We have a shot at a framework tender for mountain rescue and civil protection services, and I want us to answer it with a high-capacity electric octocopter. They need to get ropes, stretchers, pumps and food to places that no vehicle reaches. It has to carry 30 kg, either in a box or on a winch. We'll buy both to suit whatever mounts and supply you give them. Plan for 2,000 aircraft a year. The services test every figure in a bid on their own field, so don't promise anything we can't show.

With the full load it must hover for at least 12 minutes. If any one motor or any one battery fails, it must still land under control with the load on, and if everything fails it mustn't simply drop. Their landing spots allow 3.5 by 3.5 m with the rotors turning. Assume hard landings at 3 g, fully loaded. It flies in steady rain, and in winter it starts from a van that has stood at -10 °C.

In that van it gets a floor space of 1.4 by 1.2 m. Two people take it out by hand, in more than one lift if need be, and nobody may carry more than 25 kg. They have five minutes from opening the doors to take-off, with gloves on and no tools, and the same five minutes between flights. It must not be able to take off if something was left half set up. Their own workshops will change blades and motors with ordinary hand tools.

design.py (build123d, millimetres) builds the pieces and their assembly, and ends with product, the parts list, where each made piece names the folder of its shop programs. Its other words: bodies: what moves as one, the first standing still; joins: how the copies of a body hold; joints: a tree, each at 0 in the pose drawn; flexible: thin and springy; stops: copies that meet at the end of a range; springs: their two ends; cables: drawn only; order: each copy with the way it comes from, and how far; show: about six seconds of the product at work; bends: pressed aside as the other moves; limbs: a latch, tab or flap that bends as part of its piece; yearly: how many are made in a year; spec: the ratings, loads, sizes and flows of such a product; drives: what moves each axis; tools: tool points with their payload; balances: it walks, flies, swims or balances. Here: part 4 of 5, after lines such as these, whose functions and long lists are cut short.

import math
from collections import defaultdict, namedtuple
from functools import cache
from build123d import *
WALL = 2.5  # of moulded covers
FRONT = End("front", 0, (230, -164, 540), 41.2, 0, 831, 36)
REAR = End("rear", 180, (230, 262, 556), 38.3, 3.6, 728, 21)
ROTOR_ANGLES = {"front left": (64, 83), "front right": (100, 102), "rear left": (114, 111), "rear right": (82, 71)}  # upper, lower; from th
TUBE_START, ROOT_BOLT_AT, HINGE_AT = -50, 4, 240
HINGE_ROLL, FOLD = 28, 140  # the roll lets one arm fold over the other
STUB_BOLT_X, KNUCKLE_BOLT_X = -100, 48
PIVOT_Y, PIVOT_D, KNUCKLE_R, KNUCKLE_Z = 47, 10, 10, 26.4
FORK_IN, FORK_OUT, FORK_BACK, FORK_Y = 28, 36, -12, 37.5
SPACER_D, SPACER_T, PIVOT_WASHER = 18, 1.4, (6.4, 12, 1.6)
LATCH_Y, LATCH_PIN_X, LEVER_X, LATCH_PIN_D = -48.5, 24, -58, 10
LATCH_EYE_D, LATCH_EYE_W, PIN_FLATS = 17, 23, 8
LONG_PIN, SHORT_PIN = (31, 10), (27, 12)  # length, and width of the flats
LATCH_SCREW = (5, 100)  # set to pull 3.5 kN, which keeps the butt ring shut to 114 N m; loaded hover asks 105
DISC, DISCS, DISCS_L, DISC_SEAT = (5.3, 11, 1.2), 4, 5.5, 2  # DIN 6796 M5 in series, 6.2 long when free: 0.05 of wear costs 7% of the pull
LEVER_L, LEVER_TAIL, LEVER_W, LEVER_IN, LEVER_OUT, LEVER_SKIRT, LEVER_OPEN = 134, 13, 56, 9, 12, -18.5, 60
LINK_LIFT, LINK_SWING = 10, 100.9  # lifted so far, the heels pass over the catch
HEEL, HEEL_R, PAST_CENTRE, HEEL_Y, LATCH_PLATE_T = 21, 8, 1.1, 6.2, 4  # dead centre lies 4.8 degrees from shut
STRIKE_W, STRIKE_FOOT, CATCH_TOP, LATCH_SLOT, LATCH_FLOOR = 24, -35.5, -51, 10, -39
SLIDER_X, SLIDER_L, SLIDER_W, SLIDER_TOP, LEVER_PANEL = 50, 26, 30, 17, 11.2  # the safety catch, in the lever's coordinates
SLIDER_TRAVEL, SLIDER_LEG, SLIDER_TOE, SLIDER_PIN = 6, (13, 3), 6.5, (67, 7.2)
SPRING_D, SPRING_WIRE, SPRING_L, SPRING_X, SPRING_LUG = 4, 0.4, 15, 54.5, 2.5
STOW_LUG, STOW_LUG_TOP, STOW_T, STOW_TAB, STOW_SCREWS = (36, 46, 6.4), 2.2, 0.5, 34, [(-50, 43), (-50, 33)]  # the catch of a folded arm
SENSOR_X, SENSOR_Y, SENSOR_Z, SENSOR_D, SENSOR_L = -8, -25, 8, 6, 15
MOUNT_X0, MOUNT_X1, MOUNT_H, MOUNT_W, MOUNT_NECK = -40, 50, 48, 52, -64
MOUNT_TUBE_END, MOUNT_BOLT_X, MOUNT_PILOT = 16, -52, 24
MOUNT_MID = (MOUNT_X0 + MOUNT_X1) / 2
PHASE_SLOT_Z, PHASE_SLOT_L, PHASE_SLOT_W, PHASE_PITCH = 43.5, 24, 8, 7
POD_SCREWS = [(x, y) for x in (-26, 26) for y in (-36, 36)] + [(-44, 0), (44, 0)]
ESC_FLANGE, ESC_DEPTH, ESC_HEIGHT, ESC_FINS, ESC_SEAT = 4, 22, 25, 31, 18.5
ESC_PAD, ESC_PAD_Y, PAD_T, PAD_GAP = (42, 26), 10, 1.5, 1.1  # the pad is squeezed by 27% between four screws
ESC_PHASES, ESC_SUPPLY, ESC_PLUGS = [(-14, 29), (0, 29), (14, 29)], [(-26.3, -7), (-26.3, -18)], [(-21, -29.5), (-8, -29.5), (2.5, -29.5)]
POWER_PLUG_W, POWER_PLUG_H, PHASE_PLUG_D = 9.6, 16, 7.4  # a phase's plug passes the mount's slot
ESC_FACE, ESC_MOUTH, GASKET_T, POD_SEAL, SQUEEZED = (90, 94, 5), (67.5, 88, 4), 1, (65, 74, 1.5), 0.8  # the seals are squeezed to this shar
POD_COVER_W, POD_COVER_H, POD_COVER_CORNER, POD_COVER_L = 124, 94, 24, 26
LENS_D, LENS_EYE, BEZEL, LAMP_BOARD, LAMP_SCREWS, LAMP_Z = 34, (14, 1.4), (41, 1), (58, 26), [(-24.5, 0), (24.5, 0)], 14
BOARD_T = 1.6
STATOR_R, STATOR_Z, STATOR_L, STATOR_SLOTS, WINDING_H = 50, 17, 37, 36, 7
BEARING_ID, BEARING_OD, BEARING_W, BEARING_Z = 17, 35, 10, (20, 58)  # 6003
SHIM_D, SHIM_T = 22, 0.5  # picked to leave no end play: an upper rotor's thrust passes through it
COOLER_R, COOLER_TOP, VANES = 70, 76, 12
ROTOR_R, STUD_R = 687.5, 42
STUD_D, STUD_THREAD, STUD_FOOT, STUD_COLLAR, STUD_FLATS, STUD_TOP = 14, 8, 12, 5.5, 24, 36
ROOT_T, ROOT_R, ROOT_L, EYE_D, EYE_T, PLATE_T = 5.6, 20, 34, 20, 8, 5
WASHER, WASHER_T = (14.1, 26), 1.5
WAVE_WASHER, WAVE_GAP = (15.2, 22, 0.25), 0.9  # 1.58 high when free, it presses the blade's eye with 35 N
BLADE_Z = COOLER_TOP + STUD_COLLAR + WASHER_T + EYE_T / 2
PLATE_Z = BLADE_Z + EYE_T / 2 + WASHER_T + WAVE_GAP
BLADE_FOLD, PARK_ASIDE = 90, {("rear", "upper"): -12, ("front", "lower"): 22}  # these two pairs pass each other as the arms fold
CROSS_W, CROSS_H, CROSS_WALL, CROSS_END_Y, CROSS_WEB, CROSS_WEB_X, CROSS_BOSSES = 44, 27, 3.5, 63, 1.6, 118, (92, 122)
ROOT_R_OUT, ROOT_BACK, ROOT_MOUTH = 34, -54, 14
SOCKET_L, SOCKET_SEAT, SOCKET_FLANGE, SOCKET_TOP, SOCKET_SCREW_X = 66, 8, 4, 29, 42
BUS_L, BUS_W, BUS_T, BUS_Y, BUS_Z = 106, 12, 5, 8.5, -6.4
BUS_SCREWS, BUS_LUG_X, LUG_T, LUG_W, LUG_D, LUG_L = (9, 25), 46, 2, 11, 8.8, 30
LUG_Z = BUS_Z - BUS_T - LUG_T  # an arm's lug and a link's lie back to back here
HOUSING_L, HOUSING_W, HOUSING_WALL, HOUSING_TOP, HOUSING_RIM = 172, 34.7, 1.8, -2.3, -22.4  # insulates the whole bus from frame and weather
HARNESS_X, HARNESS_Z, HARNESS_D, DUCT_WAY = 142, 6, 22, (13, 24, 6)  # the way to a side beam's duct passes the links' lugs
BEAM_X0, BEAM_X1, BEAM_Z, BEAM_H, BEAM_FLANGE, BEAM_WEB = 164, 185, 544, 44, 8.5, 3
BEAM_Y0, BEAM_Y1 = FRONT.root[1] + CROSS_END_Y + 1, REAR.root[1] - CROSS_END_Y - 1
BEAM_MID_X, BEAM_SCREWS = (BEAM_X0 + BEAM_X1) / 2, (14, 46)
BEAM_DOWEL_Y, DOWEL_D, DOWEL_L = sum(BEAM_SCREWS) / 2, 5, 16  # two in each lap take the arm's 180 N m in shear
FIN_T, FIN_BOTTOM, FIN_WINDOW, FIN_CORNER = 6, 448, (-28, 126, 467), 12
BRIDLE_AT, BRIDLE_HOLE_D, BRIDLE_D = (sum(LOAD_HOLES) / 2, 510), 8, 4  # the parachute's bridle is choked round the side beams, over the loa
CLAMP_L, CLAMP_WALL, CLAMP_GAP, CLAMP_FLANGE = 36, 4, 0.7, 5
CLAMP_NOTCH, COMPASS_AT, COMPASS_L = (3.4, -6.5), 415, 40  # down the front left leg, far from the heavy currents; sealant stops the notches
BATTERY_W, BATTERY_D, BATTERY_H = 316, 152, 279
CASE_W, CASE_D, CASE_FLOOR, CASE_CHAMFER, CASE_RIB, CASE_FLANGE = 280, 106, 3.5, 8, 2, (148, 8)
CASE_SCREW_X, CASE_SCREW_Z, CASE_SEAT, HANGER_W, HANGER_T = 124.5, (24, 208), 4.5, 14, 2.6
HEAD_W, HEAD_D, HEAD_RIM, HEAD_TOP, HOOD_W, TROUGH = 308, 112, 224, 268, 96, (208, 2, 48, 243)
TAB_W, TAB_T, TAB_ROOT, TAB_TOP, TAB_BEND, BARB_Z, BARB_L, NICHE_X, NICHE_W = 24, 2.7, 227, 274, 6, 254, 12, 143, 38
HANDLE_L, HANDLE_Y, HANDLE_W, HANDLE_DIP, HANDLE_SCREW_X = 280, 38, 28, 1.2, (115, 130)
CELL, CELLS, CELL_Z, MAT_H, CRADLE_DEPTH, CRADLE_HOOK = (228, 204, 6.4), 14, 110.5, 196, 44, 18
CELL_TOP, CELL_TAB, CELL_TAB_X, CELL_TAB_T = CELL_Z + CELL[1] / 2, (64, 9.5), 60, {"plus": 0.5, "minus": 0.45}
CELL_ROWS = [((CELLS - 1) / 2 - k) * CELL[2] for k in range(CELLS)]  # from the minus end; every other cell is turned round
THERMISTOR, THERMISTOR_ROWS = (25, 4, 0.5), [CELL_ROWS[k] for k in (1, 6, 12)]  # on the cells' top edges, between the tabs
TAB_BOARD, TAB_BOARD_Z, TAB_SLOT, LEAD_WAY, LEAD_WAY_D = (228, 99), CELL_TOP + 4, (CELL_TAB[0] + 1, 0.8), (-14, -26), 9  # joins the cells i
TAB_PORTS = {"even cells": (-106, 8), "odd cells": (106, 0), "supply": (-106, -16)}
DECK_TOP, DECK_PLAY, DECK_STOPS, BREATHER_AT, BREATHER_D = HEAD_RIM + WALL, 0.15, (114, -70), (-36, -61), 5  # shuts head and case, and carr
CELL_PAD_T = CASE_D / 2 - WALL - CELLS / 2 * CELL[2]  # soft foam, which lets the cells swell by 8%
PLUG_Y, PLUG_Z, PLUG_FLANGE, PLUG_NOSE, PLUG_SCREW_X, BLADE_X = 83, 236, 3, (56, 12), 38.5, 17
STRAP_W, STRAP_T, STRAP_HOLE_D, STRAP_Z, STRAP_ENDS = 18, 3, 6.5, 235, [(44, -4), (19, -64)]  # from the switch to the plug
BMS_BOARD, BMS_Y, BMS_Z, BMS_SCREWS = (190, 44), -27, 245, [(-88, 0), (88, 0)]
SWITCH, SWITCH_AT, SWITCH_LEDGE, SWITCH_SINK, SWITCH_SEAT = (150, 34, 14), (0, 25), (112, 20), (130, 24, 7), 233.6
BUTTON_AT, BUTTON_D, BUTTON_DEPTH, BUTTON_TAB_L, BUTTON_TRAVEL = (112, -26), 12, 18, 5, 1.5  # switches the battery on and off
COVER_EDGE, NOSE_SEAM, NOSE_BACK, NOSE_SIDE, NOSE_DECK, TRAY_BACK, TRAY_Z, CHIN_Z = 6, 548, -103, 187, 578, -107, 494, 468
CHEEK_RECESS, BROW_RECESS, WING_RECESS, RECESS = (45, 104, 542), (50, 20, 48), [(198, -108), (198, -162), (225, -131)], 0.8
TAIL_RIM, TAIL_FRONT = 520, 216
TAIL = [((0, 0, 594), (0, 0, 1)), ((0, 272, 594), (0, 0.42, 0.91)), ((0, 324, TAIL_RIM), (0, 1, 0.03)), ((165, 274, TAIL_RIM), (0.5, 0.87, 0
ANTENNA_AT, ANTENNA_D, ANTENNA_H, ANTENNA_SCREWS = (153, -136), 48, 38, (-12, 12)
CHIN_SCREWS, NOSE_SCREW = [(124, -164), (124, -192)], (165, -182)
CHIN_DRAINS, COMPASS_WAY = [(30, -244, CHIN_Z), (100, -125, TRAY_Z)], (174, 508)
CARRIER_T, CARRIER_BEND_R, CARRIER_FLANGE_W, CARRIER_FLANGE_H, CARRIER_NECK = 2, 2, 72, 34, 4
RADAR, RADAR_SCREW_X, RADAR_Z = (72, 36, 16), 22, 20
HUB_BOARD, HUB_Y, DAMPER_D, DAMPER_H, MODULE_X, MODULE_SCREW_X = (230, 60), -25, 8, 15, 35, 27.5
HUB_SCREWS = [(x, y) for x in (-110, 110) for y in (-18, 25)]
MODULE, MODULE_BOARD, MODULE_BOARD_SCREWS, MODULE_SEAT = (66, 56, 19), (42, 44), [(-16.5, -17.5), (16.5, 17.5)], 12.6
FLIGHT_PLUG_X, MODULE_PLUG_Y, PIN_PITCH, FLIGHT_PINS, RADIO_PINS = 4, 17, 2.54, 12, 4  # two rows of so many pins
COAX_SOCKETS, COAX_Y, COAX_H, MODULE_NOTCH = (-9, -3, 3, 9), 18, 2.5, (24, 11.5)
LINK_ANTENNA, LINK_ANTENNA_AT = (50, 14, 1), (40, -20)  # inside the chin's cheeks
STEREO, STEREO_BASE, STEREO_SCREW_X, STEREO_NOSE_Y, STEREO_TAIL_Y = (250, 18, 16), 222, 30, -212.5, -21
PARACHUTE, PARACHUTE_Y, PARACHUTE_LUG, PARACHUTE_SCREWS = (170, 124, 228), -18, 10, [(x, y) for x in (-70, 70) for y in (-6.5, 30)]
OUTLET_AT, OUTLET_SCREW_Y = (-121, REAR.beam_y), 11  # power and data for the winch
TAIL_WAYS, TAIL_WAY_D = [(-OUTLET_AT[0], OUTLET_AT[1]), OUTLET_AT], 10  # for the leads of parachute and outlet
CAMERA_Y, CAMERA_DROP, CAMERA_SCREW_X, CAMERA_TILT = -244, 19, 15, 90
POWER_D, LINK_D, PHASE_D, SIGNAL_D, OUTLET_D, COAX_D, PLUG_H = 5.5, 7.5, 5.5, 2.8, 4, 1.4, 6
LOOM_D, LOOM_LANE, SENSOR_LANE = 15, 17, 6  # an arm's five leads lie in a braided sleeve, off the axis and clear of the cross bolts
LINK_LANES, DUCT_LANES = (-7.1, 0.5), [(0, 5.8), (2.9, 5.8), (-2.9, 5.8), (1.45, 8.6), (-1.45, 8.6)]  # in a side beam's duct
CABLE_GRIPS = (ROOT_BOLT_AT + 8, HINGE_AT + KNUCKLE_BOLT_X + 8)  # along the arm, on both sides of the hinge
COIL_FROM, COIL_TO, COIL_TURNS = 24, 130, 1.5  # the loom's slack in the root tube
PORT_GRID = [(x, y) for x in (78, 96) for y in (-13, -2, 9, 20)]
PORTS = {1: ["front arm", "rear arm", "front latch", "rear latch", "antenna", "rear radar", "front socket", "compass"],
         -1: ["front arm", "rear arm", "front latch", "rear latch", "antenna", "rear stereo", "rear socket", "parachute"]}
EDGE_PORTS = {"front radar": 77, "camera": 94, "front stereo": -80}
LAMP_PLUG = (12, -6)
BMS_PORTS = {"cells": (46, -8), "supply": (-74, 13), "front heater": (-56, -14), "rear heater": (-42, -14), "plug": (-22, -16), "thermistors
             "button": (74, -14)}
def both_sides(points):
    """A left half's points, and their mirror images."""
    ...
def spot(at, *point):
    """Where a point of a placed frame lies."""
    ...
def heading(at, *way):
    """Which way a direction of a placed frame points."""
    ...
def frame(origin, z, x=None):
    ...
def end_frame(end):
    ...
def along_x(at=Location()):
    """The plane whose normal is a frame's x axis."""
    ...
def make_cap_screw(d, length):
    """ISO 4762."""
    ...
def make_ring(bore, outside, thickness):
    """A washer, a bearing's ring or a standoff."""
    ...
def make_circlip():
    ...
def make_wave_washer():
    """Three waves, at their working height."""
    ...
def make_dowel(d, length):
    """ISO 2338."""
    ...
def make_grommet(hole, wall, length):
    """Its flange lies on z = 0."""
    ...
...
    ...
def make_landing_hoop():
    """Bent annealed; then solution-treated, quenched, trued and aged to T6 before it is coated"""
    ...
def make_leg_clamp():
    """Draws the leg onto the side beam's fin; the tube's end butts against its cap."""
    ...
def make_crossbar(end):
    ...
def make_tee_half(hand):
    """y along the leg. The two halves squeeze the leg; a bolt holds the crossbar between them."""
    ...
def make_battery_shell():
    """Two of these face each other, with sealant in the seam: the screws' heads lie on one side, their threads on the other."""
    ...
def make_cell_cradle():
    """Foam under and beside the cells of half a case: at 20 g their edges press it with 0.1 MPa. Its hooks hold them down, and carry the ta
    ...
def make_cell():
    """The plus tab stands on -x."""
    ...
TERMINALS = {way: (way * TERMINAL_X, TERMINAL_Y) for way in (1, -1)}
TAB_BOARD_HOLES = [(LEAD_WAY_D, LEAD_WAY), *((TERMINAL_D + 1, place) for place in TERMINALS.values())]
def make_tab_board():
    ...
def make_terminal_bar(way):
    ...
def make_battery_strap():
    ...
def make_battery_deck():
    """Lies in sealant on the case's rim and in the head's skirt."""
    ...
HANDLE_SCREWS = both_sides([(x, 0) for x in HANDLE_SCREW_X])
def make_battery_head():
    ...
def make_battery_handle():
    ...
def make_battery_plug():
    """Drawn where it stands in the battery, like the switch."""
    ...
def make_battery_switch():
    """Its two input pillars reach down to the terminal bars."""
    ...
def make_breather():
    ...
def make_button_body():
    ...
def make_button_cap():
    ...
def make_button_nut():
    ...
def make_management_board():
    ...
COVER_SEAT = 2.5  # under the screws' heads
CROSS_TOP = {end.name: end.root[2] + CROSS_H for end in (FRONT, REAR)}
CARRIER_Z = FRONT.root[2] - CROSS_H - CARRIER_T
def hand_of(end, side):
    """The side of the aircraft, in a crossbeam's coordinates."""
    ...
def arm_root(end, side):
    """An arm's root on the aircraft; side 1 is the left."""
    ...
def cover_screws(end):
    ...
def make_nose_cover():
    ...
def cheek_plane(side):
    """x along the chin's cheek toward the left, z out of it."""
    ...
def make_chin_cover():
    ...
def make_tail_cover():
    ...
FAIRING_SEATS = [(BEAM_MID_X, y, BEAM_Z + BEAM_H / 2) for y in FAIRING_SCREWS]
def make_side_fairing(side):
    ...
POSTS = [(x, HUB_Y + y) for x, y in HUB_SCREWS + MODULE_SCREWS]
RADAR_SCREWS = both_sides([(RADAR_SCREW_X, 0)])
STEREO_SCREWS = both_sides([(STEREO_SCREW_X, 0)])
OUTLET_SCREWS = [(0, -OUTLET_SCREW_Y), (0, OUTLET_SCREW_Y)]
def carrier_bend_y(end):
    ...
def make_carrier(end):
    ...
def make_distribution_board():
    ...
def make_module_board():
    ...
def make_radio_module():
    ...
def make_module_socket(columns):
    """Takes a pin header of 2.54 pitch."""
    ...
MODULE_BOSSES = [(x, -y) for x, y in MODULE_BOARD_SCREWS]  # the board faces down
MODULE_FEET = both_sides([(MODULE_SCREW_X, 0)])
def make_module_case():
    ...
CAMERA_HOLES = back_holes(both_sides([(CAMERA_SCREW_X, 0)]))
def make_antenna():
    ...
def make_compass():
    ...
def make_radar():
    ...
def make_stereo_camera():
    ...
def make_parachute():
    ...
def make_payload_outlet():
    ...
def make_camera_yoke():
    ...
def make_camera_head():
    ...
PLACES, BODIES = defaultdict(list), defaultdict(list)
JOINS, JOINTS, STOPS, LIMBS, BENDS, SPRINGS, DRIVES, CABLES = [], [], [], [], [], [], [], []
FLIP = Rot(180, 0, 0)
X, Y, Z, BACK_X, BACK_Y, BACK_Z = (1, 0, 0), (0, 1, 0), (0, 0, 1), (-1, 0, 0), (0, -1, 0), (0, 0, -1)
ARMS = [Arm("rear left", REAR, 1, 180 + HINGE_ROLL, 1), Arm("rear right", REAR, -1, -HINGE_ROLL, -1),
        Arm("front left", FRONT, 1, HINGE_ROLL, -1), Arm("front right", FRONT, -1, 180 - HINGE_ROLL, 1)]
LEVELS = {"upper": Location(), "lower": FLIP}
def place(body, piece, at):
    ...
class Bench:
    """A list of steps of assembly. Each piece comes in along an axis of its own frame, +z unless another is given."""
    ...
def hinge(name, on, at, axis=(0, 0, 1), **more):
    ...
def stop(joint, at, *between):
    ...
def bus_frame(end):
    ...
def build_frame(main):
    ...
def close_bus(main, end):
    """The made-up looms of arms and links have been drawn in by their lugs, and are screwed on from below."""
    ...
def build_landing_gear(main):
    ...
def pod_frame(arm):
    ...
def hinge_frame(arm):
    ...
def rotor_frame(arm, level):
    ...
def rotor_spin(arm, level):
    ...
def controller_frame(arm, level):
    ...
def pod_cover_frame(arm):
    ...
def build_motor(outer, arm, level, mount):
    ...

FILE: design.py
def build_blades(main, arm, level):
    rotor, at = f"{arm.name} {level} rotor", rotor_frame(arm, level)
    head = Bench(rotor)
    washers = head.fit_all("Blade washer", at, STUDS, COOLER_TOP + STUD_COLLAR)
    piece, blades = "Anticlockwise blade" if rotor_spin(arm, level) > 0 else "Clockwise blade", []
    for k in (0, 1):
        name, root = f"{arm.name} {level} blade {k + 1}", at * Rot(0, 0, 180 * k) * Pos(STUD_R, 0, BLADE_Z) * LEVELS[level]
        blades.append((name, head.fit(piece, root, heading(LEVELS[level], 0, 0, 1), body=name)))
        hinge(name, rotor, root, range=[-BLADE_FOLD, BLADE_FOLD], holds_by=[washers[1 - k], blades[k][1]])
    head.fit_all("Blade washer", at, STUDS, BLADE_Z + EYE_T / 2)
    head.fit_all("Wave washer", at, STUDS, PLATE_Z - WAVE_GAP)
    clamp = head.fit("Clamp plate", at * Pos(0, 0, PLATE_Z))
    head.fit_all("Lock nut M8", at, STUDS, PLATE_Z + PLATE_T)
    for name, blade in blades:
        for way in (1, -1):
            stop(name, way * BLADE_FOLD, blade, clamp)
    main.steps += head.steps


def parked(arm):
    """The joints' values at which an arm's blades lie along it and its latch is open."""
    values = {f"{arm.name} catch": SLIDER_TRAVEL, f"{arm.name} lever": LEVER_OPEN, f"{arm.name} link": LINK_LIFT}
    for level, angle in zip(LEVELS, ROTOR_ANGLES[arm.name]):
        values[f"{arm.name} {level} rotor"] = (90 + arm.side * PARK_ASIDE.get((arm.end.name, level), 0) - angle) * rotor_spin(arm, level)
        values |= {f"{arm.name} {level} blade 1": BLADE_FOLD, f"{arm.name} {level} blade 2": -BLADE_FOLD}
    return values


def build_arm(main, arm):
    root, at, pod = arm_root(arm.end, arm.side), hinge_frame(arm), pod_frame(arm)
    name, link, lever, catch = (f"{arm.name} {part}" for part in ("arm", "link", "lever", "catch"))
    tube = main.fit("Root tube", along_x(root * Pos(TUBE_START, 0)).location, travel=80, glue=f"{arm.end.name.capitalize()} crossbeam-1")
    main.cross_bolt(root, ROOT_BOLT_AT)
    grips = [at * frame((t - HINGE_AT, 0, 0), X, way) for t, way in zip(CABLE_GRIPS, (BACK_Y, Y))]
    main.fit("Cable grip", grips[0], travel=180, press=tube)
    fork = main.fit("Hinge fork", at, (1, 0, 0), 100, glue=tube)
    strike = main.fit("Strike plate", at * frame((STRIKE_X, STRIKE_FOOT, 0), X, Z), Y, 25, glue=fork)
    main.cross_bolt(at, STUB_BOLT_X)
    main.fit("Latch sensor", at * frame((SENSOR_X, SENSOR_Y, SENSOR_Z), (0, -1, 0)), glue=fork)

    outer = Bench(name, name)
    tube = outer.fit(f"{arm.end.name.capitalize()} outer tube", along_x(root * Pos(OUTER_TUBE_START, 0)).location)
    outer.fit("Cable grip", grips[1], (0, 0, -1), 65, press=tube)
    knuckle = outer.fit("Hinge knuckle", at, (-1, 0, 0), 90, glue=tube)
    outer.cross_bolt(at, KNUCKLE_BOLT_X)
    mount = outer.fit("Motor mount", pod * Rot(90, 0, 0), (1, 0, 0), 100, glue=tube)
    outer.cross_bolt(pod * Rot(90, 0, 0), MOUNT_BOLT_X)
    hinge(name, "frame", at * Pos(0, PIVOT_Y), range=[0, FOLD], after=parked(arm))
    joint = JOINTS[-1]
    for level in LEVELS:
        build_motor(outer, arm, level, mount)
    lamp, face = Bench(name, f"{arm.name} lamp"), pod_cover_frame(arm)
    cover = lamp.fit("Pod cover", face)
    lamp.fit("Lamp lens", face * Pos(0, 0, POD_COVER_L - WALL), (0, 0, -1), glue=cover)
    lamp.fit("Lamp board", face * Pos(0, 0, LAMP_Z), (0, 0, -1))
    lamp.fit_all("Tapping screw 2.9x9.5", face, LAMP_SCREWS, LAMP_Z, True)
    lamp.fit("Pod seal", face, BACK_Z, glue=cover)
    outer.fit_group(lamp, face)
    outer.fit_all("Button screw M3x30", face, POD_SCREWS, POD_COVER_L - 2)
    long_pin = outer.fit("Long latch pin", at * Pos(LATCH_PIN_X, LATCH_Y), body=link)

    main.fit_group(outer, at, (1, 0, 0), 90)
    for way in (1, -1):
        main.fit("Hinge spacer", at * Pos(0, PIVOT_Y, way * (KNUCKLE_Z + FORK_IN) / 2 - SPACER_T / 2), (0, 1, 0))
    pivot = at * Pos(0, PIVOT_Y) * (Location() if heading(at, 0, 0, 1)[2] > 0 else FLIP)
    main.fit("Pivot sleeve", pivot * Pos(0, 0, FORK_OUT), travel=85)
    main.fit_all("Pivot washer", pivot, [(0, 0)], FORK_OUT - SLEEVE_L, True)
    main.fit_all("Button screw M6x12", pivot, [(0, 0)], FORK_OUT - SLEEVE_L - PIVOT_WASHER[2], True)
    latch, pin = Bench(link, lever), at * Pos(LEVER_X, LATCH_Y)
    on_lever = pin * Rot(90, 0, 0)
    handle = latch.fit("Latch lever", on_lever, body=lever)
    heels = [latch.fit("Heel plate", on_lever * frame((0, y, 0), BACK_Y, X), BACK_Y, body=lever, glue=handle) for y in (HEEL_Y + LATCH_PLATE_T, -HEEL_Y)]
    latch.fit("Short latch pin", pin, travel=50)
    main.fit("Latch nut", at * frame((LATCH_PIN_X - PIN_FLATS / 2, LATCH_Y, 0), BACK_X, Y), BACK_X, 20, link)
    main.fit_group(latch, at, (0, -1, 0))
    seat = pin * frame((-PIN_FLATS / 2, 0, 0), BACK_X)
    main.fit("Disc springs", seat, travel=20, body=link)
    main.fit("Latch screw", seat * Pos(0, 0, DISC_SEAT + DISCS_L), travel=LATCH_SCREW[1] + 5, body=link)
    coil = on_lever * frame((SPRING_X, 0, LEVER_PANEL + SPRING_D / 2), X, Y)
    spring = main.fit("Catch spring", coil, Y, body=lever)
    slider = place(catch, "Safety catch", on_lever)
    main.steps.append({"put": [slider], "path": [heading(on_lever, -SLIDER_TRAVEL, 0, 0), heading(on_lever, 0, 0, 30)]})
    main.fit("Catch pin", on_lever * frame((SLIDER_PIN[0], -SLIDER_W / 2, SLIDER_PIN[1]), Y), travel=50, body=catch, press=slider)
    hinge(link, name, at * Pos(LATCH_PIN_X, LATCH_Y), range=[0, LINK_SWING], after={catch: SLIDER_TRAVEL, lever: LEVER_OPEN}, holds_by="hand")
    hinge(lever, link, pin, (0, 0, -1), range=[0, LEVER_OPEN], after={catch: SLIDER_TRAVEL}, holds_by=[slider, long_pin])
    JOINTS.append({"name": catch, "type": "slide", "on": lever, "moves": catch, "at": spot(on_lever, SLIDER_END, 0, LEVER_PANEL), "axis": heading(on_lever, *BACK_X), "range": [0, SLIDER_TRAVEL]})
    SPRINGS.append({"copy": spring, "from": [lever, spot(coil, 0, 0, 0)], "to": [catch, spot(coil, 0, 0, SPRING_L)]})
    joint["holds_by"] = [heels[0], strike]  # the open arm; a folded one hangs in its stow catch
    up = math.copysign(1, heading(at, 0, 0, 1)[2])
    BENDS.append([main.fit("Stow catch", at * Pos(0, 0, up * (FORK_OUT + STOW_T / 2) - STOW_T / 2), (0, 0, up)), knuckle])
    main.fit_all("Button screw M3x6", at, STOW_SCREWS, up * (FORK_OUT + STOW_T), up < 0)
    if arm.end == FRONT:  # it folds over the rear arm
        rear = next(other for other in ARMS if other.end == REAR and other.side == arm.side)
        joint["after"] = parked(rear) | {f"{rear.name} arm": FOLD} | joint["after"]
    for angle in (0, FOLD):
        stop(name, angle, knuckle, fork)
    for travel in (0, SLIDER_TRAVEL):
        stop(catch, travel, slider, handle)
    stop(link, 0, handle, fork)
    stop(link, LINK_SWING, handle, tube)
    stop(lever, 0, handle, knuckle)
    stop(lever, LEVER_OPEN, handle, fork)


def carrier_frame(end):
    return end_frame(end) * Pos(0, 0, -CROSS_H - CARRIER_T)


def radar_frame(end):
    return carrier_frame(end) * frame((0, carrier_bend_y(end) - CARRIER_BEND_R - CARRIER_T, RADAR_Z), (0, -1, 0), (1, 0, 0))


HUB = carrier_frame(FRONT) * Pos(0, HUB_Y, CARRIER_T + DAMPER_H)
CAMERA = Pos(0, CAMERA_Y, CHIN_Z) * FLIP


def build_electronics(main):
    for end, piece in ((FRONT, "Nose carrier"), (REAR, "Tail carrier")):
        tray, at = Bench("frame", piece.lower()), carrier_frame(end)
        carrier = tray.fit(piece, at)
        if end == FRONT:
            tray.fit_all("Damper", at, POSTS, CARRIER_T)
            tray.fit_all("Button screw M3x6", at, POSTS, 0, True)
        tray.fit("Radar", radar_frame(end))
        tray.fit_all("Button screw M3x8", radar_frame(end), RADAR_SCREWS, -CARRIER_T, True, 12)
        if end == FRONT:
            hub = tray.fit("Distribution board", HUB)
            for x, socket in ((MODULE_X + FLIGHT_PLUG_X, "Flight socket"), (-MODULE_X, "Radio socket")):
                tray.fit(socket, HUB * Pos(x, MODULE_PLUG_Y, BOARD_T), solder=hub)
            tray.fit_all("Button screw M3x6", HUB, HUB_SCREWS, BOARD_T)
            for way, board in ((1, "Flight board"), (-1, "Radio board")):
                module, case = Bench("frame", board.lower()), HUB * Pos(way * MODULE_X, 0, BOARD_T)
                module.fit("Module case", case)
                module.fit(board, case * Pos(0, 0, MODULE_SEAT) * FLIP)
                module.fit_all("Button screw M3x6", case, MODULE_BOSSES, MODULE_SEAT - BOARD_T, True)
                tray.fit_group(module, case)
                tray.fit_all("Button screw M3x25", case, MODULE_FEET, MODULE[2])
        else:
            tray.fit_all("Carrier grommet", at, TAIL_WAYS, CARRIER_T, travel=10, press=carrier)
            tray.fit("Stereo camera", at * Pos(0, STEREO_TAIL_Y, CARRIER_T) * Rot(0, 0, 180))
            tray.fit_all("Button screw M3x8", at * Pos(0, STEREO_TAIL_Y), STEREO_SCREWS, 0, True)
            tray.fit("Payload outlet", at * Pos(OUTLET_AT) * FLIP)
            tray.fit_all("Button screw M3x6", at * Pos(OUTLET_AT), OUTLET_SCREWS, CARRIER_T)
            tray.fit("Parachute", at * Pos(0, PARACHUTE_Y) * FLIP)
            tray.fit_all("Button screw M4x10", at, PARACHUTE_SCREWS, CARRIER_T)
        main.fit_group(tray, at, (0, 0, -1), 70)
        main.fit_all("Button screw M4x10", at, cross_bosses(end), 0, True)


def link_antenna_frame(side):
    return cheek_plane(side).location * Pos(side * LINK_ANTENNA_AT[0], LINK_ANTENNA_AT[1], -WALL) * FLIP

def build_covers(main):
    here, chin, nose = Location(), Bench("frame", "chin"), Bench("frame", "nose")
    tray = chin.fit("Chin cover", here)
    for side in (1, -1):
        chin.fit("Link antenna", link_antenna_frame(side), travel=15, glue=tray)
    stereo = Pos(0, STEREO_NOSE_Y, TRAY_Z)
    chin.fit("Stereo camera", stereo * FLIP)
    chin.fit_all("Button screw M3x8", stereo, STEREO_SCREWS, WALL)
    pivot = Pos(0, CAMERA_Y, CHIN_Z - CAMERA_DROP)
    camera = [place("frame", "Camera yoke", CAMERA), place("camera", "Camera head", pivot)]
    chin.put(camera, CAMERA)
    chin.fit_all("Button screw M3x8", CAMERA, [hole.at[:2] for hole in CAMERA_HOLES], -WALL, True)
    hinge("camera", "frame", pivot, (1, 0, 0), range=[0, CAMERA_TILT])
    DRIVES.append({"joint": "camera", "by": camera, "rated": 0.05, "peak": 0.1, "speed": 90, "brake": False})
    main.fit_group(chin, here, (0, 0, -1), 90)
    main.fit_all("Tapping screw 2.9x9.5", here, both_sides(CHIN_SCREWS), CARRIER_Z + CARRIER_T)
    nose.fit("Nose cover", here)
    for x, y in both_sides([ANTENNA_AT]):
        nose.fit("Antenna", Pos(x, y, NOSE_DECK))
        nose.fit_all("Button screw M3x8", Pos(x, y, NOSE_DECK), [(0, dy) for dy in ANTENNA_SCREWS], -WALL, True)
    main.fit_group(nose, here, travel=80)
    main.fit_all("Tapping screw 2.9x9.5", here, both_sides([NOSE_SCREW]), NOSE_SEAM - COVER_SEAT, True, 70)
    main.fit("Tail cover", here, travel=90)
    for end in (FRONT, REAR):
        main.fit_all("Button screw M4x10", here, [seat[:2] for seat in cover_screws(end)], CROSS_TOP[end.name] + COVER_SEAT)
    for side, piece in ((1, "Left fairing"), (-1, "Right fairing")):
        main.fit(piece, here, travel=110)
        main.fit_all("Button screw M4x10", here, [(side * x, y) for x, y, _ in FAIRING_SEATS], FAIRING_SEATS[0][2] + COVER_SEAT)


def management_frame(end):
    return battery_frame(end) * Pos(0, BMS_Y, BMS_Z)


def build_battery(main, end):
    name, at = f"{end.name} battery", battery_frame(end)
    pack, top = Bench(name, name), Bench(name, f"{name} head")
    seams = [at * Rot(0, 0, turn) * Rot(90, 0, 0) for turn in (180, 0)]
    shells, cells = [], []
    for k, seam in enumerate(seams, 1):
        half = Bench(name, f"{name} half {k}")
        shells.append(half.fit("Battery shell", seam))
        layer = half.fit("Heater mat", seam * Pos(0, CELL_Z, CASE_D / 2 - WALL - CELL_PAD_T), BACK_Z, 60, glue=shells[-1])
        half.fit("Cell cradle", seam, BACK_Z, 60)
        for n, z in enumerate(CELL_ROWS[:CELLS // 2]):
            layer = half.fit("Cell", seam * Pos(0, CELL_Z, z) * Rot(0, 180 * (n % 2), 0), Z if n % 2 else BACK_Z, 60, glue=layer)
            cells.insert(n if k == 1 else CELLS // 2, layer)
        pack.fit_group(half, seam)
    JOINS.append([*shells, "glue"])
    for seam in seams:
        pack.fit_all("Tapping screw 3.5x16", seam, [(CASE_SCREW_X, CASE_SCREW_Z[0])], CASE_SEAT, travel=70)
    for y in THERMISTOR_ROWS:
        pack.fit("Thermistor", at * Pos(0, y, CELL_TOP), glue=cells[CELL_ROWS.index(y)])
    board = pack.fit("Tab board", at * Pos(0, 0, TAB_BOARD_Z))
    JOINS.extend([board, cell, "solder"] for cell in cells)
    for piece, cell in (("Minus bar", cells[0]), ("Plus bar", cells[-1])):
        bar = pack.fit(piece, at * Pos(0, 0, TAB_BOARD_Z + BOARD_T), solder=board)
        JOINS.append([bar, cell, "solder"])
    deck = pack.fit("Battery deck", at)
    JOINS.extend([deck, shell, "glue"] for shell in shells)
    pack.fit("Breather", at * Pos(*BREATHER_AT, DECK_TOP), glue=deck)
    switch = pack.fit("Battery switch", at)
    pack.fit_all("Button screw M6x16", at, TERMINALS.values(), SWITCH_SEAT)
    pack.fit("Battery plug", at, glue=deck)
    pack.fit_all("Tapping screw 2.9x9.5", at * Pos(0, -PLUG_Y), both_sides([(PLUG_SCREW_X, 0)]), PLUG_Z + PLUG_FLANGE)
    for way in (1, -1):
        a, b = (Vector(way * x, y, STRAP_Z) for x, y in STRAP_ENDS)
        pack.fit("Battery strap", at * frame((a + b) / 2, Z, b - a))
    pack.fit_all("Button screw M6x10", at, both_sides(STRAP_ENDS), STRAP_Z + STRAP_T)
    pack.fit("Management board", management_frame(end))
    pack.fit_all("Tapping screw 2.9x9.5", management_frame(end), BMS_SCREWS, BOARD_T)
    head = top.fit("Battery head", at)
    top.fit("Battery handle", at * Pos(0, HANDLE_Y, HEAD_TOP))
    top.fit_all("Tapping screw 3.5x9.5", at * Pos(0, HANDLE_Y), HANDLE_SCREWS, HEAD_TOP - WALL, True, 70)
    button = at * Pos(*BUTTON_AT, HEAD_TOP - RECESS)
    top.put([place(name, "Button body", button), place(f"{name} button", "Button cap", button)], button)
    top.fit("Button nut", button, BACK_Z)
    JOINTS.append({"name": f"{name} button", "type": "slide", "on": name, "moves": f"{name} button", "at": spot(button, 0, 0, 1.5), "axis": BACK_Z, "range": [0, BUTTON_TRAVEL]})
    pack.fit_group(top, at)  # only the button's lead is plugged in as the head comes down
    JOINS.extend([head, other, "glue"] for other in (deck, switch))  # bedded in sealant
    for seam in seams:
        pack.fit_all("Tapping screw 3.5x16", seam, [(CASE_SCREW_X, CASE_SCREW_Z[1])], CASE_SEAT, travel=70)
    main.fit_group(pack, at, travel=290)
    tabs, guide = {f"{name} tab {k + 1}": way for k, way in enumerate((1, -1))}, f"Battery guide-{1 if end == FRONT else 2}"
    for tab, way in tabs.items():
        LIMBS.append({"name": tab, "of": head, "box": [[way * HEAD_W / 2 - 6, -TAB_W / 2 - 0.5, TAB_ROOT + 0.5], [way * HEAD_W / 2 + 6, TAB_W / 2 + 0.5, TAB_TOP + 1]],
                      "at": spot(at, way * (HEAD_W - TAB_T) / 2, 0, TAB_ROOT), "axis": heading(at, 0, -way, 0), "range": [0, TAB_BEND]})
    JOINTS.append({"name": name, "type": "slide", "on": "frame", "moves": name, "at": spot(at, 0, 0, HEAD_RIM), "axis": (0, 0, 1), "range": [0, BATTERY_H],
                   "comes_out": True, "holds_by": "hand", "after": dict.fromkeys(tabs, TAB_BEND)})  # while it is lifted; at home both barbs lock it
    stop(name, 0, shells[-1], guide)


ORDER = Bench("frame")
build_frame(ORDER)
for arm in ARMS:
    build_arm(ORDER, arm)
for end in (FRONT, REAR):
    close_bus(ORDER, end)
build_electronics(ORDER)
build_landing_gear(ORDER)
build_covers(ORDER)
for arm in ARMS:
    for level in LEVELS:
        build_blades(ORDER, arm, level)
for end in (FRONT, REAR):
    build_battery(ORDER, end)


# ---------------------------------------------------------------- Cables
RED, BLUE, SHEATH = "#a02018 rubber", "#20304a rubber", "black rubber"


def run(at, *rows, body="frame", side=1):
    """Points of a lead in a frame, each with its direction; side -1 mirrors them in x."""
    return [[body, spot(at, side * x, y, z), heading(at, *Vector(side * way[0], *way[1:]).normalized())] for (x, y, z), way in rows]


def back(points):
    return [[body, point, tuple(-v for v in way)] for body, point, way in reversed(points)]


def lead(d, finish, points):
    CABLES.append({"d": d, "finish": finish, "through": points})


def from_lug(end, side, y, up):
    """From an arm's lug (up 1) or a link's (-1), out through the seal."""
    return run(bus_frame(end), *(((x, y, LUG_Z + up * LUG_D / 2), X) for x in (BUS_LUG_X + LUG_L, HOUSING_L / 2 + 4)), side=hand_of(end, side))


def through_duct(side, across, up):
    x, z = BEAM_MID_X + across, BEAM_Z + up
    return run(Location(), ((x, BEAM_Y0 - 7, z), Y), ((x, BEAM_Y0 + 10, z), Y), ((x, BEAM_Y1 - 10, z), Y), ((x, BEAM_Y1 + 7, z), Y), side=side)


def in_loom(across, round_, x, turn=0):
    """A place in the loom's section, at x from the hinge; at turn 0 the loom lies on the pivot's side."""
    return Vector(x, LOOM_LANE + across, round_).rotate(Axis.X, turn)


def through_hinge(arm, across, round_):
    """From the root's mouth through both grips. The loose turns between them can pay out 85 mm, and the folding hinge takes 56."""
    def point(s):
        return in_loom(across, round_, COIL_FROM + (COIL_TO - COIL_FROM) * s - HINGE_AT, 360 * COIL_TURNS * (s * s * (3 - 2 * s) - 1))

    at, grip = hinge_frame(arm), CABLE_GRIPS[1] - HINGE_AT
    turns = [(point(k / 16), tuple(point(k / 16 + 0.001) - point(k / 16 - 0.001))) for k in range(17)]
    return (run(at, (in_loom(across, round_, ROOT_BOLT_AT - HINGE_AT, -360 * COIL_TURNS), X), *turns, (in_loom(across, round_, -30), X))
            + run(at, (in_loom(across, round_, 30), X), (in_loom(across, round_, grip + 14), X), body=f"{arm.name} arm"))


def controller_board_frame(arm, level):
    return controller_frame(arm, level) * Pos(0, 0, ESC_SEAT) * Rot(0, 180, 0)


def to_board(arm, level, place, high=0):
    return run(controller_board_frame(arm, level), ((*place, BOARD_T + high), BACK_Z), body=f"{arm.name} arm")


def from_hub(side, port):
    """Up from a plug of the distribution board, and through the front crossbeam's wall."""
    k = PORTS[side].index(port)
    (x, y), (dx, dz, _) = PORT_GRID[k], spot(Rot(0, 0, 45 * k), 7, 0, 0)
    top, y, z, wall = DAMPER_H - CROSS_H + BOARD_T + PLUG_H, HUB_Y + y, HARNESS_Z + dz, wall_y(FRONT, -1)
    return run(end_frame(FRONT), ((x, y, top), Z), ((x + 18, y, top + 15), X), ((HARNESS_X + dx, wall - 2, z), Y), ((HARNESS_X + dx, wall + 6, z), Y), side=side)


def to_tail(side, port):
    k = [name for name in PORTS[side] if name.startswith(("rear", "parachute"))].index(port)
    return from_hub(side, port) + through_duct(side, *DUCT_LANES[k])


def from_hub_to_arm(arm, what):
    port, root = f"{arm.end.name} {what}", arm_root(arm.end, arm.side)
    turn = run(end_frame(FRONT), ((164, 43, 0), X), side=arm.side)
    start = from_hub(arm.side, port) + turn if arm.end == FRONT else to_tail(arm.side, port)
    return start + run(root, ((ROOT_BACK + 2, 0, 3 if what == "arm" else -3), X))


def wire_arm(arm):
    root, pod, body, hand = arm_root(arm.end, arm.side), pod_frame(arm), f"{arm.name} arm", hand_of(arm.end, arm.side)
    lead(LOOM_D, SHEATH, through_hinge(arm, 0, 0))
    for level, up in zip(LEVELS, (1, -1)):
        at = pod * LEVELS[level]
        for pole, pin, finish in zip((1, -1), ESC_SUPPLY, (RED, SHEATH)):
            low = -pin[1] - 3
            lead(POWER_D, finish, from_lug(arm.end, arm.side, pole * BUS_Y + up * POWER_D / 2, 1) + run(bus_frame(arm.end), ((130, pole * BUS_Y + up, 3 * up - 8), X), side=hand)
                 + run(root, ((ROOT_BACK, pole * hand * 9, up * 9), X)) + through_hinge(arm, pole * POWER_D / 2, up * POWER_D / 2)
                 + run(at, ((MOUNT_BOLT_X, 8, 10.5 - 3 * pole), X), ((8, 8, low), X), ((31.3, 31, low), Y), body=body) + to_board(arm, level, pin, POWER_PLUG_H))
        for pin, (x, _) in zip(ESC_PHASES, reversed(PHASE_WAYS)):  # long enough to lift the controller off and unplug it
            lead(PHASE_D, BLUE, back(to_board(arm, level, pin, POWER_PLUG_H))
                 + run(at, ((MOUNT_MID - pin[0], 37, -12), Z), ((x, PHASE_SLOT_Z, MOUNT_H - 9), Z), ((x, PHASE_SLOT_Z, MOUNT_H + STATOR_Z - WINDING_H), Z), body=body))
    lead(SIGNAL_D, SHEATH, from_hub_to_arm(arm, "arm") + through_hinge(arm, POWER_D, 0)
         + run(pod, ((MOUNT_BOLT_X, 12, -8), X), ((8, 14, 0), X), ((28.5, 36, 6), (0, 1, 0.6)), body=body) + to_board(arm, "upper", ESC_PLUGS[0], PLUG_H))
    lead(SIGNAL_D, SHEATH, back(to_board(arm, "upper", ESC_PLUGS[1], PLUG_H)) + run(pod, ((28, 33, 8), (0.3, -1, -0.4)), ((28, -34, -10), (0, -1, -0.4)), body=body)
         + to_board(arm, "lower", ESC_PLUGS[0], PLUG_H))
    lead(SIGNAL_D, SHEATH, back(to_board(arm, "upper", ESC_PLUGS[2], PLUG_H))
         + run(pod, ((29, 35, -2), (0.5, -1, -0.4)), ((48, *LAMP_PLUG), X), ((MOUNT_X1 + LAMP_Z - PLUG_H, *LAMP_PLUG), X), body=body))
    lead(SIGNAL_D, SHEATH, from_hub_to_arm(arm, "latch")
         + run(hinge_frame(arm), *(((x, -SENSOR_LANE, 0), X) for x in (ROOT_BOLT_AT - HINGE_AT, COIL_FROM - HINGE_AT, STUB_BOLT_X)), ((SENSOR_X - 18, -9, SENSOR_Z), X),
               ((SENSOR_X, SENSOR_Y, SENSOR_Z), BACK_Y)))


def to_socket(end, side):
    """Over the crossbeam's ribs."""
    return run(bus_frame(end), *(((x, 0, CROSS_H - 2.5), BACK_X) for x in (CROSS_WEB_X - 8, SOCKET_L / 2)), side=hand_of(end, side))


def wire_links():
    """Between the two pairs of bus plates: plus and minus lie together in each side beam, so that their fields cancel."""
    for side in (1, -1):
        for pole, up, finish in zip((1, -1), LINK_LANES, (RED, SHEATH)):
            front, rear = (from_lug(end, side, pole * BUS_Y, -1) + run(bus_frame(end), ((136, pole * y - 3, low - pole), X), side=hand_of(end, side))
                           for end, y, low in ((FRONT, 4.5, -17), (REAR, 7, -18)))
            lead(LINK_D, finish, front + through_duct(side, 0, up) + back(rear))


def wire_tail():
    rear, wall, floor = end_frame(REAR), wall_y(REAR, -1), -CROSS_H - CARRIER_T
    lead(SIGNAL_D, SHEATH, to_tail(-1, "rear socket") + to_socket(REAR, -1))
    lead(OUTLET_D, SHEATH, run(rear, ((*OUTLET_AT, floor), Z), ((*OUTLET_AT, 8), Z)) + to_socket(REAR, 1))
    x, y = TAIL_WAYS[0]
    lead(SIGNAL_D, SHEATH, to_tail(-1, "parachute") + run(rear, ((138, y, 4), BACK_X), ((x, y, -10), BACK_Z), ((x, y, floor - 6), BACK_Z), ((PARACHUTE[0] / 2, y - 4, floor - 30), BACK_X)))
    out = [((HARNESS_X, wall + 7, HARNESS_Z), BACK_Y), ((HARNESS_X, wall - 1, HARNESS_Z), BACK_Y), ((HARNESS_X - 14, wall - 12, HARNESS_Z), BACK_X)]
    lead(SIGNAL_D, SHEATH, to_tail(-1, "rear stereo") + run(rear, *out, ((100, STEREO_TAIL_Y, STEREO[2] - CROSS_H), BACK_Z)))
    lead(SIGNAL_D, SHEATH, to_tail(1, "rear radar") + run(rear, *out, ((84, -32, 2), (-1, -0.5, -0.2)), side=-1)
         + run(radar_frame(REAR), ((RADAR[0] / 2 + 14, 0, 8), BACK_X), ((RADAR[0] / 2, 0, 8), BACK_X), side=-1))
    (y, z), r, top, deck = BRIDLE_AT, BRIDLE_D / 2, BEAM_Z + BEAM_H / 2, TAIL[0][0][2]
    inward = heading(hoop_frame(1), 0, 0, -1)
    eye = [(Vector(fin_x(z), y, z) + Vector(inward) * depth, inward) for depth in (-2, FIN_T + 2)]
    for side in (1, -1):  # the parachute's bridle lies over the tail and along the beams, and strips out as the canopy opens
        lead(BRIDLE_D, "#a4a4ae plastic", run(
            Location(), ((76, REAR.root[1] - PARACHUTE_Y + PARACHUTE[1] / 2 - 12, REAR.root[2] + floor - PARACHUTE_LUG), Z), ((76, 328, 560), Z), ((100, 281, deck + 2), (0.5, -1, 0.3)),
            ((158, TAIL_FRONT, deck + r + 0.5), (0.2, -1, 0)), ((BEAM_X0 - r, 130, deck - 4), BACK_Y), ((BEAM_X0 + 1.5, y + 36, top + r + 0.5), BACK_Y), ((BEAM_X0 + 1.5, y + 14, top + r), BACK_Y), ((BEAM_MID_X, y, top + r), X),
            ((BEAM_X1, y, top + r), X), ((BEAM_X1 + r + 1, y, top - 4), BACK_Z), ((BEAM_X1 + r + 1, y, top - BEAM_H), BACK_Z), *eye,
            ((BEAM_X0 - r - 1, y, top - BEAM_H), Z), ((BEAM_X0 - r, y, top), Z), side=side))


def wire_nose():
    up_leg = [((0, y, z), Y) for y, z in ((-COMPASS_AT, 0), (-20, CLAMP_NOTCH[1] - 2), (CLAMP_WALL + 3, CLAMP_NOTCH[1] - 2))]
    x, z = COMPASS_WAY
    inward = run(Location(), ((184.5, -66, z), BACK_Y), ((182, BEAM_Y0 + 12, z), BACK_Y), ((x, BEAM_Y0 - 9, z), (-0.5, -1, 0)), ((158, -124, 528), (-0.5, -0.4, 1)))
    lead(SIGNAL_D, SHEATH, run(clamp_frame(FRONT, 1), *up_leg) + inward + back(from_hub(1, "compass")))
    lead(SIGNAL_D, SHEATH, from_hub(1, "front socket") + to_socket(FRONT, 1))
    radio, z = HUB * Pos(-MODULE_X, 0, BOARD_T), MODULE_SEAT - BOARD_T - COAX_H / 2
    coax = [run(radio, ((x, -COAX_Y - 1.3, z), BACK_Y), ((x, -MODULE[1] / 2, z), BACK_Y)) for x in COAX_SOCKETS]
    for side, to_dome, to_cheek in ((1, coax[2], coax[3]), (-1, coax[1], coax[0])):
        x, y = ANTENNA_AT
        dome = run(Location(), ((x, y, NOSE_DECK - 12), Z), ((x, y, NOSE_DECK), Z), side=side)
        lead(SIGNAL_D, SHEATH, from_hub(side, "antenna")[:3] + dome)
        rise = run(Location(), ((-MODULE_X + 4 * side, -223, 549), Z))
        lead(COAX_D, SHEATH, to_dome + rise + run(Location(), ((70, -204, 562), (1, 0.4, 0)), side=side) + dome)
        lead(COAX_D, SHEATH, to_cheek + run(Location(), ((-MODULE_X + 16 * side, -223, 538), (side, 0, 0))) + run(Location(), ((64, -226, 538), (1, -0.3, 0)), side=side)
             + run(link_antenna_frame(side), ((0, 0, LINK_ANTENNA[2]), BACK_Z)))
    edge = {name: run(HUB, ((x, -HUB_BOARD[1] / 2, BOARD_T + 2), BACK_Y)) for name, x in EDGE_PORTS.items()}
    lead(SIGNAL_D, SHEATH, edge["front radar"] + run(radar_frame(FRONT), ((RADAR[0] / 2 + 20, -3, 8), BACK_X), ((RADAR[0] / 2, -3, 8), BACK_X)))
    lead(SIGNAL_D, SHEATH, edge["camera"] + run(Location(), ((80, -236, 515), (-1, -0.2, -0.7)), ((22, CAMERA_Y, 494), (-1, 0, -0.4)), ((0, CAMERA_Y, CHIN_Z + 5), BACK_Z), ((0, CAMERA_Y, CHIN_Z), BACK_Z)))
    lead(SIGNAL_D, SHEATH, edge["front stereo"] + run(Location(), ((-74, -232, 518), (0.4, 0, -1)), ((-58, -218, 506), (1, 0.7, 0)), ((-11, STEREO_NOSE_Y, 507), X),
                                                      ((0, STEREO_NOSE_Y, TRAY_Z + 2), BACK_Z), ((0, STEREO_NOSE_Y, TRAY_Z), BACK_Z)))


def wire_battery(end):
    at, body, low, high, edge = battery_frame(end), f"{end.name} battery", CELL_TOP + 2, HEAD_TOP - 7, BMS_Y - BMS_BOARD[1] / 2 - 4

    def to_port(name, start, along=0):
        """Over the management board, and down into a plug."""
        a, b = Vector(*start, high), Vector(BMS_PORTS[name][0] + along, BMS_Y + BMS_PORTS[name][1], high)
        way = (b - a).normalized()
        level = [a + way * 10, b - way * 10] if (b - a).length > 24 else [(a + b) / 2]
        return run(at, *((point, tuple(way)) for point in level), ((b.X, b.Y, BMS_Z + BOARD_T + PLUG_H), BACK_Z), body=body)

    def round_edge(name, x, along=0):
        """Up between the straps."""
        return run(at, ((x, edge, BMS_Z), Z), body=body) + to_port(name, (x, edge), along)

    def from_cells(name, rows, across, x, along=0):
        way = Vector(LEAD_WAY) + across
        rise = [((way.X, way.Y, TAB_BOARD_Z + 1), Z), ((way.X, way.Y, HEAD_RIM), Z), ((x, edge + 13, DECK_TOP + 4), BACK_Y)]
        return run(at, *rows, *rise, body=body) + round_edge(name, x, along)

    for name, (x, y) in TAB_PORTS.items():
        rise = run(at, ((x, y, TAB_BOARD_Z + BOARD_T + PLUG_H), Z), ((x, min(y, -8), BMS_Z), Z), body=body)
        lead(2, RED if name == "supply" else SHEATH, rise + to_port(name.split()[-1], (x, -8), 0 if name == "supply" else math.copysign(2, x)))
    mat = CASE_D / 2 - WALL - CELL_PAD_T / 2
    for name, way, x in (("front heater", -1, -8), ("rear heater", 1, -5.5)):
        start = [((-21, way * mat, CELL_Z + MAT_H / 2), Z), ((-21, way * (mat - 4), low), (0, -way, 0)), ((-18, LEAD_WAY[1] + way * 8, low), (0.3, -way, 0))]
        lead(2, RED, from_cells(name, start, (-2, way * 1.2), x))
    for k, y in enumerate(THERMISTOR_ROWS, -1):
        start = [((8, y, CELL_TOP + THERMISTOR[2]), Z), ((3, y, low), BACK_X), ((LEAD_WAY[0] + 8, LEAD_WAY[1] - 1.5 * k, low), BACK_X)]
        lead(1.2, SHEATH, from_cells("thermistors", start, (2, -1.5 * k), 1.5 * k - 1.5, 2 * k))
    lead(2, SHEATH, run(at, ((6, SWITCH_AT[1] - SWITCH[1] / 2 - SWITCH_LEDGE[1], DECK_TOP + 4), BACK_Y), ((6, edge + 13, DECK_TOP + 4), BACK_Y), body=body) + round_edge("switch", 6))
    lead(2, SHEATH, run(at, ((0, -PLUG_Y, PLUG_Z + PLUG_FLANGE), Z), body=body) + to_port("plug", (0, -PLUG_Y)))
    tabs = HEAD_TOP - RECESS - BUTTON_DEPTH - BUTTON_TAB_L
    for way in (1, -1):  # long enough to be plugged in with the head lifted
        x, y = BUTTON_AT[0] + 2.5 * way, BUTTON_AT[1]
        loop = [((x, y, tabs), BACK_Z), ((x + 12, y - 2, DECK_TOP + 5 + way), X), ((x + 21, y - 11, DECK_TOP + 9), BACK_Y), ((x + 4, y - 19 + way, BMS_Z + 4), (-1, 0, 0.7))]
        lead(1.2, SHEATH, run(at, *loop, body=body) + to_port("button", (x, y - 19), 0.6 * way))


for arm in ARMS:
    wire_arm(arm)
wire_links()
wire_nose()
wire_tail()
for end in (FRONT, REAR):
    wire_battery(end)


if __name__ == "__main__":
    assembly = Compound(children=[
        *[at * make_front_crossbeam() for at in PLACES["Front crossbeam"]],  # Front crossbeam
        *[at * make_rear_crossbeam() for at in PLACES["Rear crossbeam"]],  # Rear crossbeam
        *[at * make_side_beam(1) for at in PLACES["Left side beam"]],  # Left side beam
        *[at * make_side_beam(-1) for at in PLACES["Right side beam"]],  # Right side beam
        *[at * make_battery_guide(False) for at in PLACES["Battery guide"]],  # Battery guide
        *[at * make_battery_guide(True) for at in PLACES["Keyed battery guide"]],  # Keyed battery guide
        *[at * make_battery_socket() for at in PLACES["Battery socket"]],  # Battery socket
        *[at * make_socket_gasket() for at in PLACES["Socket gasket"]],  # Socket gasket
        *[at * make_bus_plate() for at in PLACES["Bus plate"]],  # Bus plate
        *[at * make_bus_housing() for at in PLACES["Bus housing"]],  # Bus housing
        *[at * make_bus_lid() for at in PLACES["Bus lid"]],  # Bus lid
        *[at * make_bus_seal() for at in PLACES["Bus seal"]],  # Bus seal
        *[at * make_cable_lug() for at in PLACES["Cable lug"]],  # Cable lug
        *[at * make_grommet(HARNESS_D, 1.5, 5) for at in PLACES["Harness grommet"]],  # Harness grommet
        *[at * make_duct_grommet() for at in PLACES["Duct grommet"]],  # Duct grommet
        *[at * make_phase_grommet() for at in PLACES["Phase grommet"]],  # Phase grommet
        *[at * make_grommet(TAIL_WAY_D, 1.5, CARRIER_T) for at in PLACES["Carrier grommet"]],  # Carrier grommet
        *[at * make_cable_grip() for at in PLACES["Cable grip"]],  # Cable grip
        *[at * make_landing_hoop() for at in PLACES["Landing hoop"]],  # Landing hoop
        *[at * make_leg_clamp() for at in PLACES["Leg clamp"]],  # Leg clamp
        *[at * make_crossbar(FRONT) for at in PLACES["Front crossbar"]],  # Front crossbar
        *[at * make_crossbar(REAR) for at in PLACES["Rear crossbar"]],  # Rear crossbar
        *[at * make_tee_half(1) for at in PLACES["Left tee half"]],  # Left tee half
        *[at * make_tee_half(-1) for at in PLACES["Right tee half"]],  # Right tee half
        *[at * make_root_tube() for at in PLACES["Root tube"]],  # Root tube
        *[at * make_outer_tube(FRONT) for at in PLACES["Front outer tube"]],  # Front outer tube
        *[at * make_outer_tube(REAR) for at in PLACES["Rear outer tube"]],  # Rear outer tube
        *[at * make_hinge_fork() for at in PLACES["Hinge fork"]],  # Hinge fork
        *[at * make_hinge_knuckle() for at in PLACES["Hinge knuckle"]],  # Hinge knuckle
        *[at * make_pivot_sleeve() for at in PLACES["Pivot sleeve"]],  # Pivot sleeve
        *[at * make_ring(*PIVOT_WASHER) for at in PLACES["Pivot washer"]],  # Pivot washer
        *[at * make_hinge_spacer() for at in PLACES["Hinge spacer"]],  # Hinge spacer
        *[at * make_stow_catch() for at in PLACES["Stow catch"]],  # Stow catch

        *[at * make_latch_lever() for at in PLACES["Latch lever"]],  # Latch lever
        *[at * make_heel_plate() for at in PLACES["Heel plate"]],  # Heel plate
        *[at * make_strike_plate() for at in PLACES["Strike plate"]],  # Strike plate
        *[at * make_latch_pin(*LONG_PIN, True) for at in PLACES["Long latch pin"]],  # Long latch pin
        *[at * make_latch_pin(*SHORT_PIN, False) for at in PLACES["Short latch pin"]],  # Short latch pin
        *[at * make_latch_nut() for at in PLACES["Latch nut"]],  # Latch nut
        *[at * make_disc_springs() for at in PLACES["Disc springs"]],  # Disc springs
        *[at * make_safety_catch() for at in PLACES["Safety catch"]],  # Safety catch
        *[at * make_catch_spring() for at in PLACES["Catch spring"]],  # Catch spring
        *[at * make_dowel(3, SLIDER_W) for at in PLACES["Catch pin"]],  # Catch pin
        *[at * make_latch_sensor() for at in PLACES["Latch sensor"]],  # Latch sensor
        *[at * make_motor_mount() for at in PLACES["Motor mount"]],  # Motor mount
        *[at * make_motor_base() for at in PLACES["Motor base"]],  # Motor base
        *[at * make_motor_shaft() for at in PLACES["Motor shaft"]],  # Motor shaft
        *[at * make_stator() for at in PLACES["Stator stack"]],  # Stator stack
        *[at * make_windings() for at in PLACES["Stator windings"]],  # Stator windings
        *[at * make_magnet_ring() for at in PLACES["Magnet ring"]],  # Magnet ring
        *[at * make_motor_bell() for at in PLACES["Motor bell"]],  # Motor bell
        *[at * make_ring(23.3, BEARING_OD, BEARING_W) for at in PLACES["Bearing outer ring"]],  # Bearing outer ring
        *[at * make_ring(BEARING_ID, 22.8, BEARING_W) for at in PLACES["Bearing inner ring"]],  # Bearing inner ring
        *[at * make_ring(17.2, 22, BEARING_Z[1] - BEARING_Z[0] - BEARING_W) for at in PLACES["Bearing spacer"]],  # Bearing spacer
        *[at * make_ring(BEARING_ID + 0.1, SHIM_D, SHIM_T) for at in PLACES["Shim ring"]],  # Shim ring
        *[at * make_circlip() for at in PLACES["Circlip"]],  # Circlip
        *[at * make_cooling_cover() for at in PLACES["Cooling cover"]],  # Cooling cover
        *[at * make_blade_stud() for at in PLACES["Blade stud"]],  # Blade stud
        *[at * make_ring(*WASHER, WASHER_T) for at in PLACES["Blade washer"]],  # Blade washer
        *[at * make_wave_washer() for at in PLACES["Wave washer"]],  # Wave washer
        *[at * make_blade(-1) for at in PLACES["Clockwise blade"]],  # Clockwise blade
        *[at * make_blade(1) for at in PLACES["Anticlockwise blade"]],  # Anticlockwise blade
        *[at * make_clamp_plate() for at in PLACES["Clamp plate"]],  # Clamp plate
        *[at * make_controller_cover() for at in PLACES["Controller cover"]],  # Controller cover
        *[at * make_controller_board() for at in PLACES["Controller board"]],  # Controller board
        *[at * make_controller_gasket() for at in PLACES["Controller gasket"]],  # Controller gasket
        *[at * make_supply_plug() for at in PLACES["Supply plug"]],  # Supply plug
        *[at * make_phase_plug() for at in PLACES["Phase plug"]],  # Phase plug
        *[at * make_sheet_piece(*ESC_PAD, PAD_T) for at in PLACES["Thermal pad"]],  # Thermal pad
        *[at * make_pod_cover() for at in PLACES["Pod cover"]],  # Pod cover
        *[at * make_ring(*POD_SEAL) for at in PLACES["Pod seal"]],  # Pod seal
        *[at * make_lamp_lens() for at in PLACES["Lamp lens"]],  # Lamp lens
        *[at * make_lamp_board() for at in PLACES["Lamp board"]],  # Lamp board
        *[at * make_carrier(FRONT) for at in PLACES["Nose carrier"]],  # Nose carrier
        *[at * make_carrier(REAR) for at in PLACES["Tail carrier"]],  # Tail carrier
        *[at * make_distribution_board() for at in PLACES["Distribution board"]],  # Distribution board
        *[at * make_module_case() for at in PLACES["Module case"]],  # Module case
        *[at * make_module_board() for at in PLACES["Flight board"]],  # Flight board
        *[at * make_radio_module() for at in PLACES["Radio board"]],  # Radio board
        *[at * make_module_socket(FLIGHT_PINS) for at in PLACES["Flight socket"]],  # Flight socket
        *[at * make_module_socket(RADIO_PINS) for at in PLACES["Radio socket"]],  # Radio socket
        *[at * make_radar() for at in PLACES["Radar"]],  # Radar
        *[at * make_stereo_camera() for at in PLACES["Stereo camera"]],  # Stereo camera
        *[at * make_antenna() for at in PLACES["Antenna"]],  # Antenna
        *[at * make_compass() for at in PLACES["Compass"]],  # Compass
        *[at * make_sheet_piece(*LINK_ANTENNA) for at in PLACES["Link antenna"]],  # Link antenna
        *[at * make_payload_outlet() for at in PLACES["Payload outlet"]],  # Payload outlet
        *[at * make_parachute() for at in PLACES["Parachute"]],  # Parachute
        *[at * make_camera_yoke() for at in PLACES["Camera yoke"]],  # Camera yoke
        *[at * make_camera_head() for at in PLACES["Camera head"]],  # Camera head
        *[at * make_nose_cover() for at in PLACES["Nose cover"]],  # Nose cover
        *[at * make_chin_cover() for at in PLACES["Chin cover"]],  # Chin cover
        *[at * make_tail_cover() for at in PLACES["Tail cover"]],  # Tail cover
        *[at * make_side_fairing(1) for at in PLACES["Left fairing"]],  # Left fairing
        *[at * make_side_fairing(-1) for at in PLACES["Right fairing"]],  # Right fairing
        *[at * make_battery_shell() for at in PLACES["Battery shell"]],  # Battery shell
        *[at * make_battery_head() for at in PLACES["Battery head"]],  # Battery head
        *[at * make_battery_handle() for at in PLACES["Battery handle"]],  # Battery handle
        *[at * make_cell() for at in PLACES["Cell"]],  # Cell
        *[at * make_sheet_piece(CELL[0], MAT_H, CELL_PAD_T) for at in PLACES["Heater mat"]],  # Heater mat
        *[at * make_cell_cradle() for at in PLACES["Cell cradle"]],  # Cell cradle
        *[at * make_sheet_piece(*THERMISTOR, 1) for at in PLACES["Thermistor"]],  # Thermistor
        *[at * make_tab_board() for at in PLACES["Tab board"]],  # Tab board
        *[at * make_terminal_bar(1) for at in PLACES["Plus bar"]],  # Plus bar
        *[at * make_terminal_bar(-1) for at in PLACES["Minus bar"]],  # Minus bar
        *[at * make_battery_strap() for at in PLACES["Battery strap"]],  # Battery strap
        *[at * make_battery_deck() for at in PLACES["Battery deck"]],  # Battery deck
        *[at * make_breather() for at in PLACES["Breather"]],  # Breather
        *[at * make_battery_plug() for at in PLACES["Battery plug"]],  # Battery plug
        *[at * make_battery_switch() for at in PLACES["Battery switch"]],  # Battery switch
        *[at * make_button_body() for at in PLACES["Button body"]],  # Button body
        *[at * make_button_cap() for at in PLACES["Button cap"]],  # Button cap
        *[at * make_button_nut() for at in PLACES["Button nut"]],  # Button nut
        *[at * make_management_board() for at in PLACES["Management board"]],  # Management board
        *[at * make_cap_screw(5, 20) for at in PLACES["Frame screw"]],  # Frame screw
        *[at * make_dowel(DOWEL_D, DOWEL_L) for at in PLACES["Frame dowel"]],  # Frame dowel
